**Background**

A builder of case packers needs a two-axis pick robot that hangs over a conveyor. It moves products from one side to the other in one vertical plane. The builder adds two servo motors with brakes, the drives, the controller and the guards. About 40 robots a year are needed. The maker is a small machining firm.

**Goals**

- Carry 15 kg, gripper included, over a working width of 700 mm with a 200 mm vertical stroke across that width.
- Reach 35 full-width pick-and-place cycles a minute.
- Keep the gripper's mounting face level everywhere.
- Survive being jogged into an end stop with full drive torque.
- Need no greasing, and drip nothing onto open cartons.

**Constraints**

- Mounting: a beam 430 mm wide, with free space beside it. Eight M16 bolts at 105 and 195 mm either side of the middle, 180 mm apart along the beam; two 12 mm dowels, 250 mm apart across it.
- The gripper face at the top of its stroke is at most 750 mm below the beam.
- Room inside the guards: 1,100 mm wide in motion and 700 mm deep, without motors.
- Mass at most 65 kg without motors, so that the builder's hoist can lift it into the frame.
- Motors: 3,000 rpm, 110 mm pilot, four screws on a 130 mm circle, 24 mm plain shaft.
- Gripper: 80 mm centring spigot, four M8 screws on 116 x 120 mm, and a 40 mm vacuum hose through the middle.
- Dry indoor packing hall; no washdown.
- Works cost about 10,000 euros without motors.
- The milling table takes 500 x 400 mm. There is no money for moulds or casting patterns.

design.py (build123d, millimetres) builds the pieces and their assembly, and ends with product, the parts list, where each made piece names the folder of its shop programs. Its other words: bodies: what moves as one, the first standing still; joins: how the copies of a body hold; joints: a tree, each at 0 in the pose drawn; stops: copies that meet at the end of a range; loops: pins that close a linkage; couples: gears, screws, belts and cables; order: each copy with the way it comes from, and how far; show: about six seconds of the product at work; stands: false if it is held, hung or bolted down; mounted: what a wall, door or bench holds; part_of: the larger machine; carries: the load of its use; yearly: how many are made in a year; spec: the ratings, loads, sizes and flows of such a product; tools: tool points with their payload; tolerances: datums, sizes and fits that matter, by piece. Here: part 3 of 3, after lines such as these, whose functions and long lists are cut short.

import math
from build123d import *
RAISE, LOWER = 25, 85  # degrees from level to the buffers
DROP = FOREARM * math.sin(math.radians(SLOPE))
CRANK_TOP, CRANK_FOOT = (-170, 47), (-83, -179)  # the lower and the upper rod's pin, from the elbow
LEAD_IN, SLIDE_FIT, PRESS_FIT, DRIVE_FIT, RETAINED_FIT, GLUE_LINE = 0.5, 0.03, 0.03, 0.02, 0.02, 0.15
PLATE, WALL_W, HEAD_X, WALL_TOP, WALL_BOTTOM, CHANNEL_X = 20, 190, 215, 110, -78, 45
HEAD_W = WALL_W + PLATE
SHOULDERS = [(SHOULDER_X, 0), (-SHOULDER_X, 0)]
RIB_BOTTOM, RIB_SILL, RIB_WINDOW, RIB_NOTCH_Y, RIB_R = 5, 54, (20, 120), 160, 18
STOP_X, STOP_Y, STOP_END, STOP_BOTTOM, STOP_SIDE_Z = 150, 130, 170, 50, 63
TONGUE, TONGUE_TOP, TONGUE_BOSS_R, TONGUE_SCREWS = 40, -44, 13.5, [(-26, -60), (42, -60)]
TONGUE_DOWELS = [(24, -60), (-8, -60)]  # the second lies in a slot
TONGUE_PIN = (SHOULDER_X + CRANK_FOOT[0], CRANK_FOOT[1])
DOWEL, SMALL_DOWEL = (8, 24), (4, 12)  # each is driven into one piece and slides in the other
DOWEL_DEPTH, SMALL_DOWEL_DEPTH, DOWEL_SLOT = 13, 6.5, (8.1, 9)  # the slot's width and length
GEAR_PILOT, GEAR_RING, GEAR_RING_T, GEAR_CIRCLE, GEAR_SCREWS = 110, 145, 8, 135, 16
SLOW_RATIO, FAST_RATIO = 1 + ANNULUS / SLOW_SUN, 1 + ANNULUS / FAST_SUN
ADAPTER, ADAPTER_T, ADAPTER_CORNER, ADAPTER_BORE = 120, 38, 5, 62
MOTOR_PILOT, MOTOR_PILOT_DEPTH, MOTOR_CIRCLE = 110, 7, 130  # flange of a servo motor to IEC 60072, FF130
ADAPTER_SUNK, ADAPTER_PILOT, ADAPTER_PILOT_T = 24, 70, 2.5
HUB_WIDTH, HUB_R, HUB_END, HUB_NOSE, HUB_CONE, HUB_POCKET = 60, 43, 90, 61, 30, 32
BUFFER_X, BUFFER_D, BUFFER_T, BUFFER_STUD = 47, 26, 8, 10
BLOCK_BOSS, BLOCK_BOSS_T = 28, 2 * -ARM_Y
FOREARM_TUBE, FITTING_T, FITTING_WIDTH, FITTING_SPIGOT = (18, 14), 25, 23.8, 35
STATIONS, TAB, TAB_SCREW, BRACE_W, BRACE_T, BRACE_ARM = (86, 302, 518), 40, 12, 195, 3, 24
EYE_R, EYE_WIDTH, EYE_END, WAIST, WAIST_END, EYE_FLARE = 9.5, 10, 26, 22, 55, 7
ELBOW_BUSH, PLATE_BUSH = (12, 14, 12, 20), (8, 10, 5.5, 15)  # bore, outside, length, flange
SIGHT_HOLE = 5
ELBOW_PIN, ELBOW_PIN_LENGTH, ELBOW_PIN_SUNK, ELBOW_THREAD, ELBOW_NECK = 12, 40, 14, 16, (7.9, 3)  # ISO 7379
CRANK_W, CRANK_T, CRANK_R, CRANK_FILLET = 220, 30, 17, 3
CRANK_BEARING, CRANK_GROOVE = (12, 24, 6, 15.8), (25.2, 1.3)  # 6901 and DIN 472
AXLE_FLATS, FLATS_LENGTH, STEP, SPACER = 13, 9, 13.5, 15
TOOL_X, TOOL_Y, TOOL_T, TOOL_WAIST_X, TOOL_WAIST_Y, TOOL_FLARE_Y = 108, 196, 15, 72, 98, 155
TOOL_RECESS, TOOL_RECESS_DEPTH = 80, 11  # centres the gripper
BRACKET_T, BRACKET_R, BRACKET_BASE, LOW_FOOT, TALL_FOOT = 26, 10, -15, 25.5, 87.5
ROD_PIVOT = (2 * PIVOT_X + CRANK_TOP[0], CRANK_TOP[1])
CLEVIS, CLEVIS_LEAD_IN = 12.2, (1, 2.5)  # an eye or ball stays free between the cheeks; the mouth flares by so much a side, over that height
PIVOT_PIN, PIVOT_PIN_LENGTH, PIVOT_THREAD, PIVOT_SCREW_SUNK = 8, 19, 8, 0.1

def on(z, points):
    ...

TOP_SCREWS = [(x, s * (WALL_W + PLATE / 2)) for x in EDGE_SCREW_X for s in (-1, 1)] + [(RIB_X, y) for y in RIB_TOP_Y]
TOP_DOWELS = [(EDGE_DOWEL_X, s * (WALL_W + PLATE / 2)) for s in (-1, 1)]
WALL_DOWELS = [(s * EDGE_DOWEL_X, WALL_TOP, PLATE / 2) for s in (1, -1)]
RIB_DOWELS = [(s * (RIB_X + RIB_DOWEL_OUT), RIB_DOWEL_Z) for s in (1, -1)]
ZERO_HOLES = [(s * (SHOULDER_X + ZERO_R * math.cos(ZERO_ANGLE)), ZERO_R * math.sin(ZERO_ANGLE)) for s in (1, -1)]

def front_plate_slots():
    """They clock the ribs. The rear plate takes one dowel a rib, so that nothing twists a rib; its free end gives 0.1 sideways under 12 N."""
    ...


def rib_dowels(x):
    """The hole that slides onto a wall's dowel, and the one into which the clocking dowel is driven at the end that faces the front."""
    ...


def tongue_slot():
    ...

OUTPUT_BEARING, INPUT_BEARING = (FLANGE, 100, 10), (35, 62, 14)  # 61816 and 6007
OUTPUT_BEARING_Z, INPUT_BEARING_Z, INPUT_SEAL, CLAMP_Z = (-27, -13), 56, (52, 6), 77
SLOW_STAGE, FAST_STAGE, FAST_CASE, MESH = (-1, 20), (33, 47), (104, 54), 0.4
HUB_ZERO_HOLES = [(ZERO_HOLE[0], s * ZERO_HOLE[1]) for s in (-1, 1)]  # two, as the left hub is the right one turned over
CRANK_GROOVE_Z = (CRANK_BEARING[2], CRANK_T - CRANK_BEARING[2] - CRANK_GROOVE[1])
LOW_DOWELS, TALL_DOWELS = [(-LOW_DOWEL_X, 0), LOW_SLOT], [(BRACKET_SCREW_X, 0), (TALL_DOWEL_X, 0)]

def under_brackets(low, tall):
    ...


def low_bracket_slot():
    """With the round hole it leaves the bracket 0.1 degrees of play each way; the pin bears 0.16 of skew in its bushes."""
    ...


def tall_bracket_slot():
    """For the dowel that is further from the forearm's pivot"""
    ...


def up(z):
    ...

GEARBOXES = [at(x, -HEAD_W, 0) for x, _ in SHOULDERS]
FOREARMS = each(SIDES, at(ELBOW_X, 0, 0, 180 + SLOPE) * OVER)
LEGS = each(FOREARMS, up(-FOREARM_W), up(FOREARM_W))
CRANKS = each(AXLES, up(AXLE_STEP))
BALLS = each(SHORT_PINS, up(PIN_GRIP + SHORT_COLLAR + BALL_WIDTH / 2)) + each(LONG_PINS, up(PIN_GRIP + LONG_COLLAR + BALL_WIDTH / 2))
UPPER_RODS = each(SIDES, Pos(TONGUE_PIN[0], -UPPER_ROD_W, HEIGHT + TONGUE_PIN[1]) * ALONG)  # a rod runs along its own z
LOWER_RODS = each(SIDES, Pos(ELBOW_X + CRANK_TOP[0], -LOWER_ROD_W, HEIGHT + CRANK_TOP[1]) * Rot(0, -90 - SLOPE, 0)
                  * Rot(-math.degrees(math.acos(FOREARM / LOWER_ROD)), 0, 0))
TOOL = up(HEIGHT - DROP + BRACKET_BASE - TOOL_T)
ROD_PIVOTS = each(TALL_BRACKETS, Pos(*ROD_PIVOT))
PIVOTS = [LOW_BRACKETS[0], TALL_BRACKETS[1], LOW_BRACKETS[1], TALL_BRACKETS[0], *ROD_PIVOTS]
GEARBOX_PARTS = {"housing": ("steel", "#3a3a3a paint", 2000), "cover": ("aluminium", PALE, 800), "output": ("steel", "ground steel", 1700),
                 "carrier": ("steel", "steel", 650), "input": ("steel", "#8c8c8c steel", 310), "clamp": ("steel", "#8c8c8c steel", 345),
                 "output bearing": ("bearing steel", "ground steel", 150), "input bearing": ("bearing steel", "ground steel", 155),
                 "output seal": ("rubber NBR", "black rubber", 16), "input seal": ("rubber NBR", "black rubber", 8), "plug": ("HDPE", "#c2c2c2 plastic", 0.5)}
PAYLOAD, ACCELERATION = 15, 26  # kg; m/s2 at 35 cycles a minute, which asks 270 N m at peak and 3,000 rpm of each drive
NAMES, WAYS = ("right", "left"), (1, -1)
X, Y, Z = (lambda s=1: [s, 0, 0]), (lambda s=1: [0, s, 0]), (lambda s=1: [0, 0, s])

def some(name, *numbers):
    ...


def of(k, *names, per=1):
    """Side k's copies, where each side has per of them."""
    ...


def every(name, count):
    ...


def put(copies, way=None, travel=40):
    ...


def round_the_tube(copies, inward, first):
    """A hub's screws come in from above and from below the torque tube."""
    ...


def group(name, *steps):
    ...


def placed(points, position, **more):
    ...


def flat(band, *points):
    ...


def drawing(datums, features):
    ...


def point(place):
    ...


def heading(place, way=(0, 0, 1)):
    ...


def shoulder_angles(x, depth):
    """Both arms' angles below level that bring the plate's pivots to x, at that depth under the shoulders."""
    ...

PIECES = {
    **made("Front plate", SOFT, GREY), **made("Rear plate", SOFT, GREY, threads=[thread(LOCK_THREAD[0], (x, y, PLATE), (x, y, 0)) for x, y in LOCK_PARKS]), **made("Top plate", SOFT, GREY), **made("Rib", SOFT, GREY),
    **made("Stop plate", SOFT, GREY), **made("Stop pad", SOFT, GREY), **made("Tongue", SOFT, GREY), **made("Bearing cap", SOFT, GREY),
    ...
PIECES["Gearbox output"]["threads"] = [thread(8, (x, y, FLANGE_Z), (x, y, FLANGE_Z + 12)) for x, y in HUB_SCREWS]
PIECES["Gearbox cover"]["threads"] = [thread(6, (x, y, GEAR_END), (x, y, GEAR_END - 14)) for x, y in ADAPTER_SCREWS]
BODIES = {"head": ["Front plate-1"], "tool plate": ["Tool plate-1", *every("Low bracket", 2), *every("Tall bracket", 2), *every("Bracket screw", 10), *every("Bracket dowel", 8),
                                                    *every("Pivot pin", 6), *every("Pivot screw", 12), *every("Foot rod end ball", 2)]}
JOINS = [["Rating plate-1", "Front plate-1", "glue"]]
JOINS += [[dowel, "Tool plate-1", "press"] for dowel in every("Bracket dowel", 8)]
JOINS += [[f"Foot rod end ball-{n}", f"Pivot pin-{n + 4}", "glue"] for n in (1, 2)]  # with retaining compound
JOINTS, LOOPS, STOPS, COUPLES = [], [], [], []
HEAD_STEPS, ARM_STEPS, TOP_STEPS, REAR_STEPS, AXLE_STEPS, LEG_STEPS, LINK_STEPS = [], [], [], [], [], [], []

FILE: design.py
for k, (side, s) in enumerate(zip(NAMES, WAYS)):
    other, wall, n = NAMES[1 - k], ("Front plate-1", "Rear plate-1")[k], k + 1
    hubs, flanges, arm_tubes, hub_screws, buffers = (of(k, name, per=per) for name, per in (("Shoulder hub", 2), ("Torque flange", 2), ("Arm tube", 2), ("Hub screw", 24), ("Buffer", 3)))
    blocks, brace_screws = of(k, "Front elbow block", "Rear elbow block"), of(k, "Brace screw", per=8)
    lowers, tubes, clamps, rod_tubes = (of(k, name, per=2) for name in ("Lower fitting", "Forearm tube", "Brace clamp", "Lower rod tube"))
    uppers, elbow_bushes, plate_bushes = of(k, "Axle fitting", "Upper fitting"), of(k, "Axle bush") + of(k, "Elbow bush", per=2), of(k, "Plate bush", per=4)
    inners, outers, circlips = (of(k, name, per=2) for name in ("Crank bearing inner", "Crank bearing outer", "Crank circlip"))
    rod_end_set = lambda *numbers: [copy for name in ("Rod end", "Rod nut", "Rod stud", "Rod insert") for copy in some(name, *numbers)]
    pin_set = lambda *numbers: [copy for name in ("Rod end ball", "Pin cap", "Pin screw") for copy in some(name, *numbers)]

    BODIES[f"{side} arm"] = [*hubs, *flanges, *arm_tubes, *hub_screws, *buffers, *blocks, *inners,
                             *of(k, "Gearbox output", "Torque tube", "Stub axle", "Rear bearing inner", "Stub circlip", "Cross tube", "Elbow screw",
                                 "Crank axle", "Crank spacer", "Axle washer", "Axle screw")]
    BODIES[f"{side} first stage"] = of(k, "Gearbox carrier")
    BODIES[f"{side} input"] = of(k, "Gearbox input", "Gearbox clamp")
    BODIES[f"{side} forearm"] = [*uppers, *lowers, *tubes, *clamps, *elbow_bushes, *plate_bushes, *of(k, "Brace"),
                                 *of(k, "Brace washer", per=12), *brace_screws, *of(k, "Clamp screw", per=4)]
    BODIES[f"{side} crank"] = [*of(k, "Crank", "Long rod pin"), f"Short rod pin-{n + 2}", *outers, *circlips, *pin_set(n + 2, n + 4)]
    BODIES[f"{side} upper rod"] = [*of(k, "Upper rod tube"), *rod_end_set(n, n + 2)]
    BODIES[f"{side} lower rod"] = [*rod_tubes, *rod_end_set(n + 4), *of(k, "Adjuster", "Coarse nut", "Fine nut", "Coarse insert", "Fine insert", "Cone insert", "Foot rod end")]

    # Every tube is bonded with epoxy, in a jig that sets the link's length and holds its two axes parallel
    bonded = [*[(f"Torque tube-{n}", flange) for flange in flanges], *zip(arm_tubes, hubs), *zip(arm_tubes, blocks), *[(f"Cross tube-{n}", block) for block in blocks],
              *zip(tubes, uppers), *zip(tubes, lowers), *[(f"Upper rod tube-{n}", insert) for insert in some("Rod insert", n, n + 2)],
              (rod_tubes[0], f"Rod insert-{n + 4}"), (rod_tubes[0], f"Coarse insert-{n}"), (rod_tubes[1], f"Fine insert-{n}"), (rod_tubes[1], f"Cone insert-{n}")]
    # The bushes are sold oversize for an H7 bore, and are drawn at the bore's size
    pressed = [*zip(elbow_bushes, uppers + uppers[1:]), *zip(plate_bushes, sorted(lowers * 2)),
               (f"Short rod pin-{n}", f"Tongue-{n}"), (f"Short rod pin-{n + 2}", f"Crank-{n}"), (f"Long rod pin-{n}", f"Crank-{n}"), (f"Rear bearing inner-{n}", f"Stub axle-{n}"),
               *[(dowel, wall) for dowel in of(k, "Tongue dowel", per=2) + of(k, "Rib dowel", per=2)], (f"Rib dowel-{n + 4}", f"Rib-{n}"),
               *[(dowel, ("Front plate-1", "Rear plate-1")[(i + k) % 2]) for i, dowel in enumerate(of(k, "Top dowel", per=2))]]
    JOINS += [[*pair, "glue"] for pair in bonded] + [[*pair, "press"] for pair in pressed]
    # The crank's outer rings slide in on retaining compound, which sets once the axle's screw has drawn the inner rings tight
    JOINS += [[outer, f"Crank-{n}", "glue"] for outer in outers]
    JOINS += [[*pair, "clamp"] for pair in zip(clamps, tubes)]

    # A shoulder has no drive and nothing that holds it: the builder's servo and its brake do that, and without them, or its locking pin, the arm sinks onto its lower buffers.
    # As in any parallel robot, one arm's reach depends on the other's place: it runs from buffer to buffer once the other has gone down to between 30 and 64 degrees
    hinge = lambda name, base, moves, place, **more: {"name": f"{side} {name}", "type": "hinge", "on": base, "moves": moves, "at": point(place), "axis": Y(s), **more}
    JOINTS += [hinge("shoulder", "head", f"{side} arm", GEARBOXES[k] * up(OUTPUT_BEARING_Z[1]), range=[-RAISE, LOWER], after={f"{other} shoulder": 50}),
               hinge("first stage", "head", f"{side} first stage", GEARBOXES[k] * up(SLOW_STAGE[1])),
               hinge("input", "head", f"{side} input", GEARBOXES[k] * up(INPUT_BEARING_Z + INPUT_BEARING[2] / 2)),
               hinge("elbow", f"{side} arm", f"{side} forearm", LEGS[2 * k]),
               hinge("crank", f"{side} arm", f"{side} crank", CRANKS[k] * up(CRANK_T / 2)),
               hinge("upper rod", "head", f"{side} upper rod", UPPER_RODS[k]),
               hinge("lower rod", f"{side} crank", f"{side} lower rod", LOWER_RODS[k])]
    LOOPS += [{"between": [f"{side} upper rod", f"{side} crank"], "at": point(BALLS[k + 2]), "axis": Y()},
              {"between": [f"{side} lower rod", "tool plate"], "at": point(ROD_PIVOTS[k]), "axis": Y()}]
    STOPS += [{"joint": f"{side} shoulder", "at": -RAISE, "between": [buffers[2], f"Stop plate-{n}"]},
              {"joint": f"{side} shoulder", "at": LOWER, "between": [buffers[0], f"Stop pad-{1 + 3 * k}"]}]
    COUPLES += [{"follows": f"{side} first stage", "drive": f"{side} shoulder", "ratio": SLOW_RATIO, "between": of(k, "Gearbox carrier", "Gearbox output"), "unit": True},
                {"follows": f"{side} input", "drive": f"{side} first stage", "ratio": FAST_RATIO, "between": of(k, "Gearbox input", "Gearbox carrier"), "unit": True}]

    HEAD_STEPS += [group(f"{side} rib", put(of(k, "Rib")), put([f"Rib dowel-{n + 4}"], Y(-1), 10), put(of(k, "Stop pad", per=2), X(s)), put(of(k, "Pad screw", per=4), X(-s))),
                   put([f"@{side} rib"], Y()), put(some("Rib screw", 2 * k + 1, 2 * k + 2), Y(-1)),
                   put([copy for part in GEARBOX_PARTS for copy in of(k, f"Gearbox {part}", per=1 + (part in ("output bearing", "plug")))], Y(-1), 60),
                   put(of(k, "Ring screw", per=GEAR_SCREWS), Y(-1), 100),
                   put(of(k, "Motor adapter"), Y(-1)), put(of(k, "Adapter screw", per=4), Y(-1))]
    # The rear bearing is pressed onto the loose stub axle by its inner ring, with the axle's flange flat on the anvil; the rear plate later slides over its outer ring
    stub = group(f"{side} stub axle", put(of(k, "Stub axle")), put(of(k, "Rear bearing inner", "Rear bearing outer"), Y()), put(of(k, "Stub circlip"), Y(), 10))
    ARM_STEPS += [group(f"{side} arm",
                        put(of(k, "Torque tube")), put(flanges[:1], Y(-1), 60), put(flanges[1:], Y(), 60), put(hubs[:1], Y(-1), 70), put(hubs[1:], Y(), 70),
                        stub, put([f"@{side} stub axle"], Y()), *round_the_tube(hub_screws[12:], -1, -s),
                        group(f"{side} elbow", put(of(k, "Cross tube")), put(blocks[:1], Y(-1), 50), put(blocks[1:], Y(), 50), put(arm_tubes, X(-s), 50)),
                        put([f"@{side} elbow"], X(s), 50), put(buffers[:2], Z(-1), 15), put(buffers[2:], Z(), 15)),
                  put([f"@{side} arm"], Y(), 400), *round_the_tube(hub_screws[:12], 1, s)]
    REAR_STEPS += [put(of(k, "Bearing cap"), Y()), put(of(k, "Cap screw", per=4), Y()), put(of(k, "Locking pin"), Y(), 80)]
    TOP_STEPS += [put(of(k, "Stop plate"), Z(), 70), put(of(k, "Stop side screw"), X(-s), 35), put(of(k, "Top dowel", per=2), Z(), 20), put(of(k, "Top plate"), Z()),
                  put(of(k, "Top screw", per=len(TOP_SCREWS)) + of(k, "Stop screw"), Z()),
                  put(of(k, "Tongue dowel", per=2), Y(-s), 20), group(f"{side} tongue", put(of(k, "Tongue")), put(of(k, "Short rod pin"), Y(s), 65)),
                  put([f"@{side} tongue"], Y(-s), 130), put(of(k, "Tongue screw", per=2), Y(-s), 60)]

    # Every screw on a moving link gets medium thread lock. Crank axles are tightened to 40 N m, elbow screws to 12 and the brace's clamps to 3.
    # A pivot's two screws are tightened against each other to 2 N m, which takes 0.05 from the 0.2 of end play in its clevis.
    # The legs enter their clevises before the brace ties them. One adjuster levels the plate and the other is then set free of strain; their nuts are locked with 20 N m.
    down, over, along = heading(FOREARMS[k], X()), heading(FOREARMS[k], Y()), heading(LOWER_RODS[k])
    back = [-v for v in along]
    # A rod end is screwed tight on its insert first, so that the bonding jig can set its eye square
    rod_end_steps = lambda i, way: [group(f"rod end {i}", put([f"Rod insert-{i}"]), put([f"Rod stud-{i}"], way, 25), put([f"Rod nut-{i}"], way, 25),
                                          put([f"Rod end-{i}", f"Rod end ball-{i}"], way, 25)), put([f"@rod end {i}"], way)]
    pin_steps = lambda way, *numbers: [put(some("Pin cap", *numbers), way, 10), put(some("Pin screw", *numbers), way, 15)]
    pivot_steps = lambda i, way: [put([f"Pivot pin-{i}"], Y(way), 30), put([f"Pivot screw-{2 * i - 1}"], Y(way), 15), put([f"Pivot screw-{2 * i}"], Y(-way), 15)]
    # The leg on the crank's side slides onto the axle from outside; the other comes from above, once the plate hangs
    bush_steps = [[put([elbow_bushes[0], plate_bushes[0]], Y(-s), 20), put([plate_bushes[1]], Y(s), 15)],
                  [put([elbow_bushes[1], plate_bushes[3]], Y(s), 15), put([elbow_bushes[2], plate_bushes[2]], Y(-s), 15)]]
    legs = [group(f"{side} leg {i + 1}", put([tubes[i]]), put([clamps[i]], down, 240), put([uppers[i]], [-v for v in down]), put([lowers[i]], down), *bush_steps[i]) for i in range(2)]
    AXLE_STEPS += [put(of(k, "Crank axle"), Y(-s), 40), legs[0], put([f"@{side} leg 1"], Y(-s), 90)]
    # A bracket stands on its two dowels until its pin has lined it up with the leg, and is screwed down then
    LEG_STEPS += [*pivot_steps(2 * k + 1, -s), put(some("Bracket screw", 5 * k + 1, 5 * k + 2), Z(-1), 25),
                  legs[1], put([f"@{side} leg 2"], Z(), 50), put(of(k, "Elbow screw"), Y(s), 60), *pivot_steps(2 * k + 2, s),
                  put(of(1 - k, "Bracket screw", per=5)[2:], Z(-1), 25),
                  {"put": of(k, "Brace"), "path": [[5 * v for v in over], Y(420 * s)]},
                  put(of(k, "Brace washer", per=12), over, 10), put(brace_screws[2:] + of(k, "Clamp screw", per=4), over, 30),
                  *[{"put": [screw], "path": [[25 * v for v in over], Y(60 * way)]} for screw, way in zip(brace_screws, (s, -s))]]
    LINK_STEPS += [group(f"{side} lower rod", put(of(k, "Adjuster")), put(of(k, "Coarse nut"), back, 30), put(of(k, "Fine nut"), along, 30),
                         put(of(k, "Coarse insert"), back, 30), put(of(k, "Fine insert"), along, 30), put(rod_tubes[:1], back), put(rod_tubes[1:], along),
                         *rod_end_steps(n + 4, back), group(f"{side} rod foot", put(of(k, "Cone insert")), put(of(k, "Foot rod end", "Foot rod end ball"), along, 30)),
                         put([f"@{side} rod foot"], along)),
                   {"put": [f"@{side} lower rod"], "path": [[-30 * v for v in down], Y(-100 * s)]}, *pivot_steps(n + 4, -s),
                   group(f"{side} crank", put(of(k, "Crank")), put(circlips[:1], Y(s), 10), put(circlips[1:], Y(-s), 10), put([inners[0], outers[0]], Y(s), 10),
                         put(of(k, "Crank spacer"), Y(-s), 30), put([inners[1], outers[1]], Y(-s), 10),
                         put([f"Short rod pin-{n + 2}"], Y(s), 55), put(of(k, "Long rod pin"), Y(-s), 65)),
                   put([f"@{side} crank"], Y(-s), 35), put(of(k, "Axle washer"), Y(-s), 10), put(of(k, "Axle screw"), Y(-s), 15), *pin_steps(Y(s), n + 4),
                   group(f"{side} upper rod", put(of(k, "Upper rod tube")), *rod_end_steps(n, X(-s)), *rod_end_steps(n + 2, X(s))),
                   put([f"@{side} upper rod"], Y(-s), 20), *pin_steps(Y(-s), n, n + 2)]

JOINTS.append({"name": "plate pivot", "type": "hinge", "on": "right forearm", "moves": "tool plate", "at": point(PIVOTS[0]), "axis": Y()})
LOOPS.append({"between": ["left forearm", "tool plate"], "at": point(PIVOTS[2]), "axis": Y()})
ORDER = [put(["Front plate-1"]), put(["Rating plate-1"], Y(-1), 10), put(some("Rib dowel", 1, 2), Y(), 10), *HEAD_STEPS, *ARM_STEPS,
         group("rear plate", put(["Rear plate-1"]), put(some("Rib dowel", 3, 4), Y(-1), 10)), put(["@rear plate"], Y()), put(some("Rib screw", 5, 6, 7, 8), Y()),
         *TOP_STEPS, *REAR_STEPS, *AXLE_STEPS,
         group("tool plate", put(["Tool plate-1"]), put(every("Bracket dowel", 8), Z(), 10), put(every("Low bracket", 2) + every("Tall bracket", 2), Z(), 10)),
         put(["@tool plate"], Z(-1), 90), *LEG_STEPS, *LINK_STEPS]

# The dowels, the bores that set the two parallelograms and the faces that set a pivot's end play are held closer than the general tolerance
DOWEL_ZONE, SEAT_ZONE, PIN_ZONE, CLOSE_BAND, SLOT_BAND, BAND = 0.05, 0.06, 0.08, 0.03, 0.04, 0.05
FLANK_BAND = 0.025  # for each flank of a slot that clocks
WALL_FITS = (placed(on(PLATE / 2, SHOULDERS), SEAT_ZONE, size="H7", ra=1.6) + placed([(x, y - DOWEL_DEPTH / 2, z) for x, y, z in WALL_DOWELS], DOWEL_ZONE)
             + placed(on(PLATE - DOWEL_DEPTH / 2, TONGUE_DOWELS), DOWEL_ZONE) + placed(on(SMALL_DOWEL_DEPTH / 2, RIB_DOWELS), DOWEL_ZONE))
WALL_DATUMS = [(0, 0, 0), (0, WALL_TOP, PLATE / 2), (HEAD_X, WALL_TOP - 5, PLATE / 2)]
BRACE_FACE = (STATIONS[0], FITTING_T / 2, 0)


def flanks(depth, *slots):
    return flat(FLANK_BAND, *[edge.center() - slot.normal_at() * depth / 2 for slot in slots for edge in slot.edges().filter_by(GeomType.LINE)])


def bracket_drawing(pivots, dowels, *slots):
    return drawing([(0, BRACKET_BASE, 0), (0, -BRACKET_R, BRACKET_T / 2), (dowels[0][0], BRACKET_BASE + SMALL_DOWEL_DEPTH / 2, 0)],
                   placed([(x, BRACKET_BASE + SMALL_DOWEL_DEPTH / 2, z) for x, z in dowels], DOWEL_ZONE, size="H7") + flanks(SMALL_DOWEL_DEPTH, *slots)
                   + placed([place for s in (-1, 1) for place in on(s * PIVOT_PIN_LENGTH / 2, pivots)], DOWEL_ZONE, size="H7")
                   + flat(CLOSE_BAND, *[(x, y - PIVOT_PIN + 2, s * CLEVIS / 2) for x, y in pivots for s in (-1, 1)]))


def block_drawing(face):
    floor = face - ELBOW_PIN_SUNK
    return drawing([(ELBOW_BUSH[3] / 2 - 1, 0, face), (0, 0, floor + 4)], [{"at": [0, 0, floor + 4], "size": "H7"}, *flat(BAND, (ELBOW_PIN / 2 - 0.5, 0, floor))])


def eye_drawing(width, bush, band):
    x = bush[3] / 2 - 1  # under the bush's flange
    return drawing([BRACE_FACE, (x, 0, -width / 2), (0, 0, 0)], [{"at": [0, 0, 0], "size": "H7"}, *flat(band, (x, 0, width / 2))])

TOLERANCES = {
    "Front plate": drawing(WALL_DATUMS, WALL_FITS + flanks(SMALL_DOWEL_DEPTH, *front_plate_slots())),
    "Rear plate": drawing(WALL_DATUMS, WALL_FITS + placed(on(PLATE / 2, ZERO_HOLES), DOWEL_ZONE, size="H7")),
    "Rib": drawing([(-WALL_W, RIB_SILL / 2, PLATE - 2), (0, WALL_TOP, 2), (0, RIB_SILL / 2, 0)],
                   flat(BAND, (WALL_W, RIB_SILL / 2, PLATE - 2)) + placed([place for s in (-1, 1) for place in rib_dowels(s * (WALL_W - SMALL_DOWEL_DEPTH / 2))], DOWEL_ZONE, size="H7")),
    "Top plate": drawing([(STOP_X, 0, 0), (CHANNEL_X, 0, PLATE / 2), (STOP_X, HEAD_W, PLATE / 2)], placed(on(PLATE / 2, TOP_DOWELS[::2]), DOWEL_ZONE, size="H7")
                         + flat(SLOT_BAND, *[(x + s * DOWEL_SLOT[0] / 2, y, PLATE / 2) for x, y in TOP_DOWELS[1::2] for s in (-1, 1)])),
    "Tongue": drawing([(TONGUE_PIN[0], TONGUE_PIN[1] / 2, 0), (*TONGUE_DOWELS[0], DOWEL_DEPTH / 2)],
                      placed(on(DOWEL_DEPTH / 2, TONGUE_DOWELS[:1]), DOWEL_ZONE, size="H7") + flanks(DOWEL_DEPTH, tongue_slot())
                      + placed(on(TONGUE - 5, [TONGUE_PIN]), PIN_ZONE, size="H7")),
    "Shoulder hub": drawing([(BUFFER_X, 0, HUB_WIDTH / 2), (0, 0, HUB_WIDTH / 2 - 5), (BUFFER_X - 10, HUB_R, 0)],
                            placed(on((HUB_WIDTH - DOWEL_DEPTH) / 2, HUB_ZERO_HOLES), DOWEL_ZONE, size="H7")),
    "Front elbow block": block_drawing(HUB_WIDTH / 2), "Rear elbow block": block_drawing(HUB_WIDTH / 2 + BLOCK_BOSS_T),
    "Upper fitting": eye_drawing(FITTING_WIDTH, ELBOW_BUSH, BAND), "Lower fitting": eye_drawing(EYE_WIDTH, PLATE_BUSH, CLOSE_BAND),
    "Axle fitting": drawing([BRACE_FACE], [{"at": [0, 0, -SIGHT_HOLE], "size": "H7"}]),
    "Crank": drawing([(CRANK_R - CRANK_FILLET - 0.5, 0, 0), (0, 0, CRANK_T / 2)], placed(on(CRANK_T / 2, [CRANK_TOP, CRANK_FOOT]), PIN_ZONE, size="H7")
                     + flat(CLOSE_BAND, *[(CRANK_GROOVE[0] / 2 - 0.3, 0, z) for z in (CRANK_GROOVE_Z[0] + CRANK_GROOVE[1], CRANK_GROOVE_Z[1])])),
    "Crank spacer": drawing([(SPACER / 2 - 0.7, 0, 0)], flat(CLOSE_BAND, (SPACER / 2 - 0.7, 0, CRANK_T - 2 * CRANK_BEARING[2]))),
    "Motor adapter": drawing([(ADAPTER_PILOT / 2 + 5, 0, 0), ((ADAPTER_PILOT - SLIDE_FIT) / 2, 0, -1)], [{"at": [0, 0, ADAPTER_T - MOTOR_PILOT_DEPTH / 2], "size": "H7"}]),
    "Tool plate": drawing([(0, TOOL_Y - 5, TOOL_T), (0, 0, TOOL_RECESS_DEPTH / 2)],
                          placed([(x + (SMALL_DOWEL[0] - DRIVE_FIT) / 2, y, TOOL_T - SMALL_DOWEL_DEPTH / 2) for x, y in under_brackets(LOW_DOWELS, TALL_DOWELS)], DOWEL_ZONE)),
    "Low bracket": bracket_drawing([(0, 0)], LOW_DOWELS[:1], low_bracket_slot()), "Tall bracket": bracket_drawing([(0, 0), ROD_PIVOT], TALL_DOWELS[:1], tall_bracket_slot()),
}

# The buffers limit each arm alone; the controller must also keep the plate in its window. The right lower rod would meet the front plate
# 40 mm above the window, and a forearm would meet the rod end in a tall bracket 50 mm beside it.
PICK, PLACE, HIGH, LOW = -350, 350, 520, 720  # one pick and place over the whole working window: along x, and below the shoulders
CYCLE = [(0, HIGH, 0.5), (PICK, HIGH, 0.6), (PICK, LOW, 0.6), (PICK, HIGH, 0.6), (0, HIGH, 0.45), (PLACE, HIGH, 0.45), (PLACE, LOW, 0.6), (PLACE, HIGH, 0.6), (0, HIGH, 0.6), (0, DROP, 0.5)]

product = {
    "name": "Two-axis parallel pick robot, 700 mm, 15 kg",
    "yearly": 40,
    "pieces": PIECES,
    "bodies": BODIES,
    "joins": JOINS,
    "joints": JOINTS,
    "stops": STOPS,
    "loops": LOOPS,
    "couples": COUPLES,
    "order": ORDER,
    "tolerances": TOLERANCES,
    "show": [{"move": shoulder_angles(x, depth), "seconds": seconds} for x, depth, seconds in CYCLE],
    "tools": [{"on": "Tool plate-1", "at": point(TOOL), "payload_kg": PAYLOAD}],
    "carries": [{"on": ["Tool plate-1"], "newtons": round(PAYLOAD * 9.81)}],
    "part_of": "case packer, whose builder adds the two servo motors with their brakes, and the guards",
    "stands": False,
    "mounted": every("Top plate", 2),  # under a beam no wider than the head: the raised elbows and cranks stand higher than its top
    "spec": {"grams": 55000,
             "loads": [{"on": "Tool plate-1", "newtons": round(PAYLOAD * (9.81 + ACCELERATION)), "way": Z(-1)}]},
}
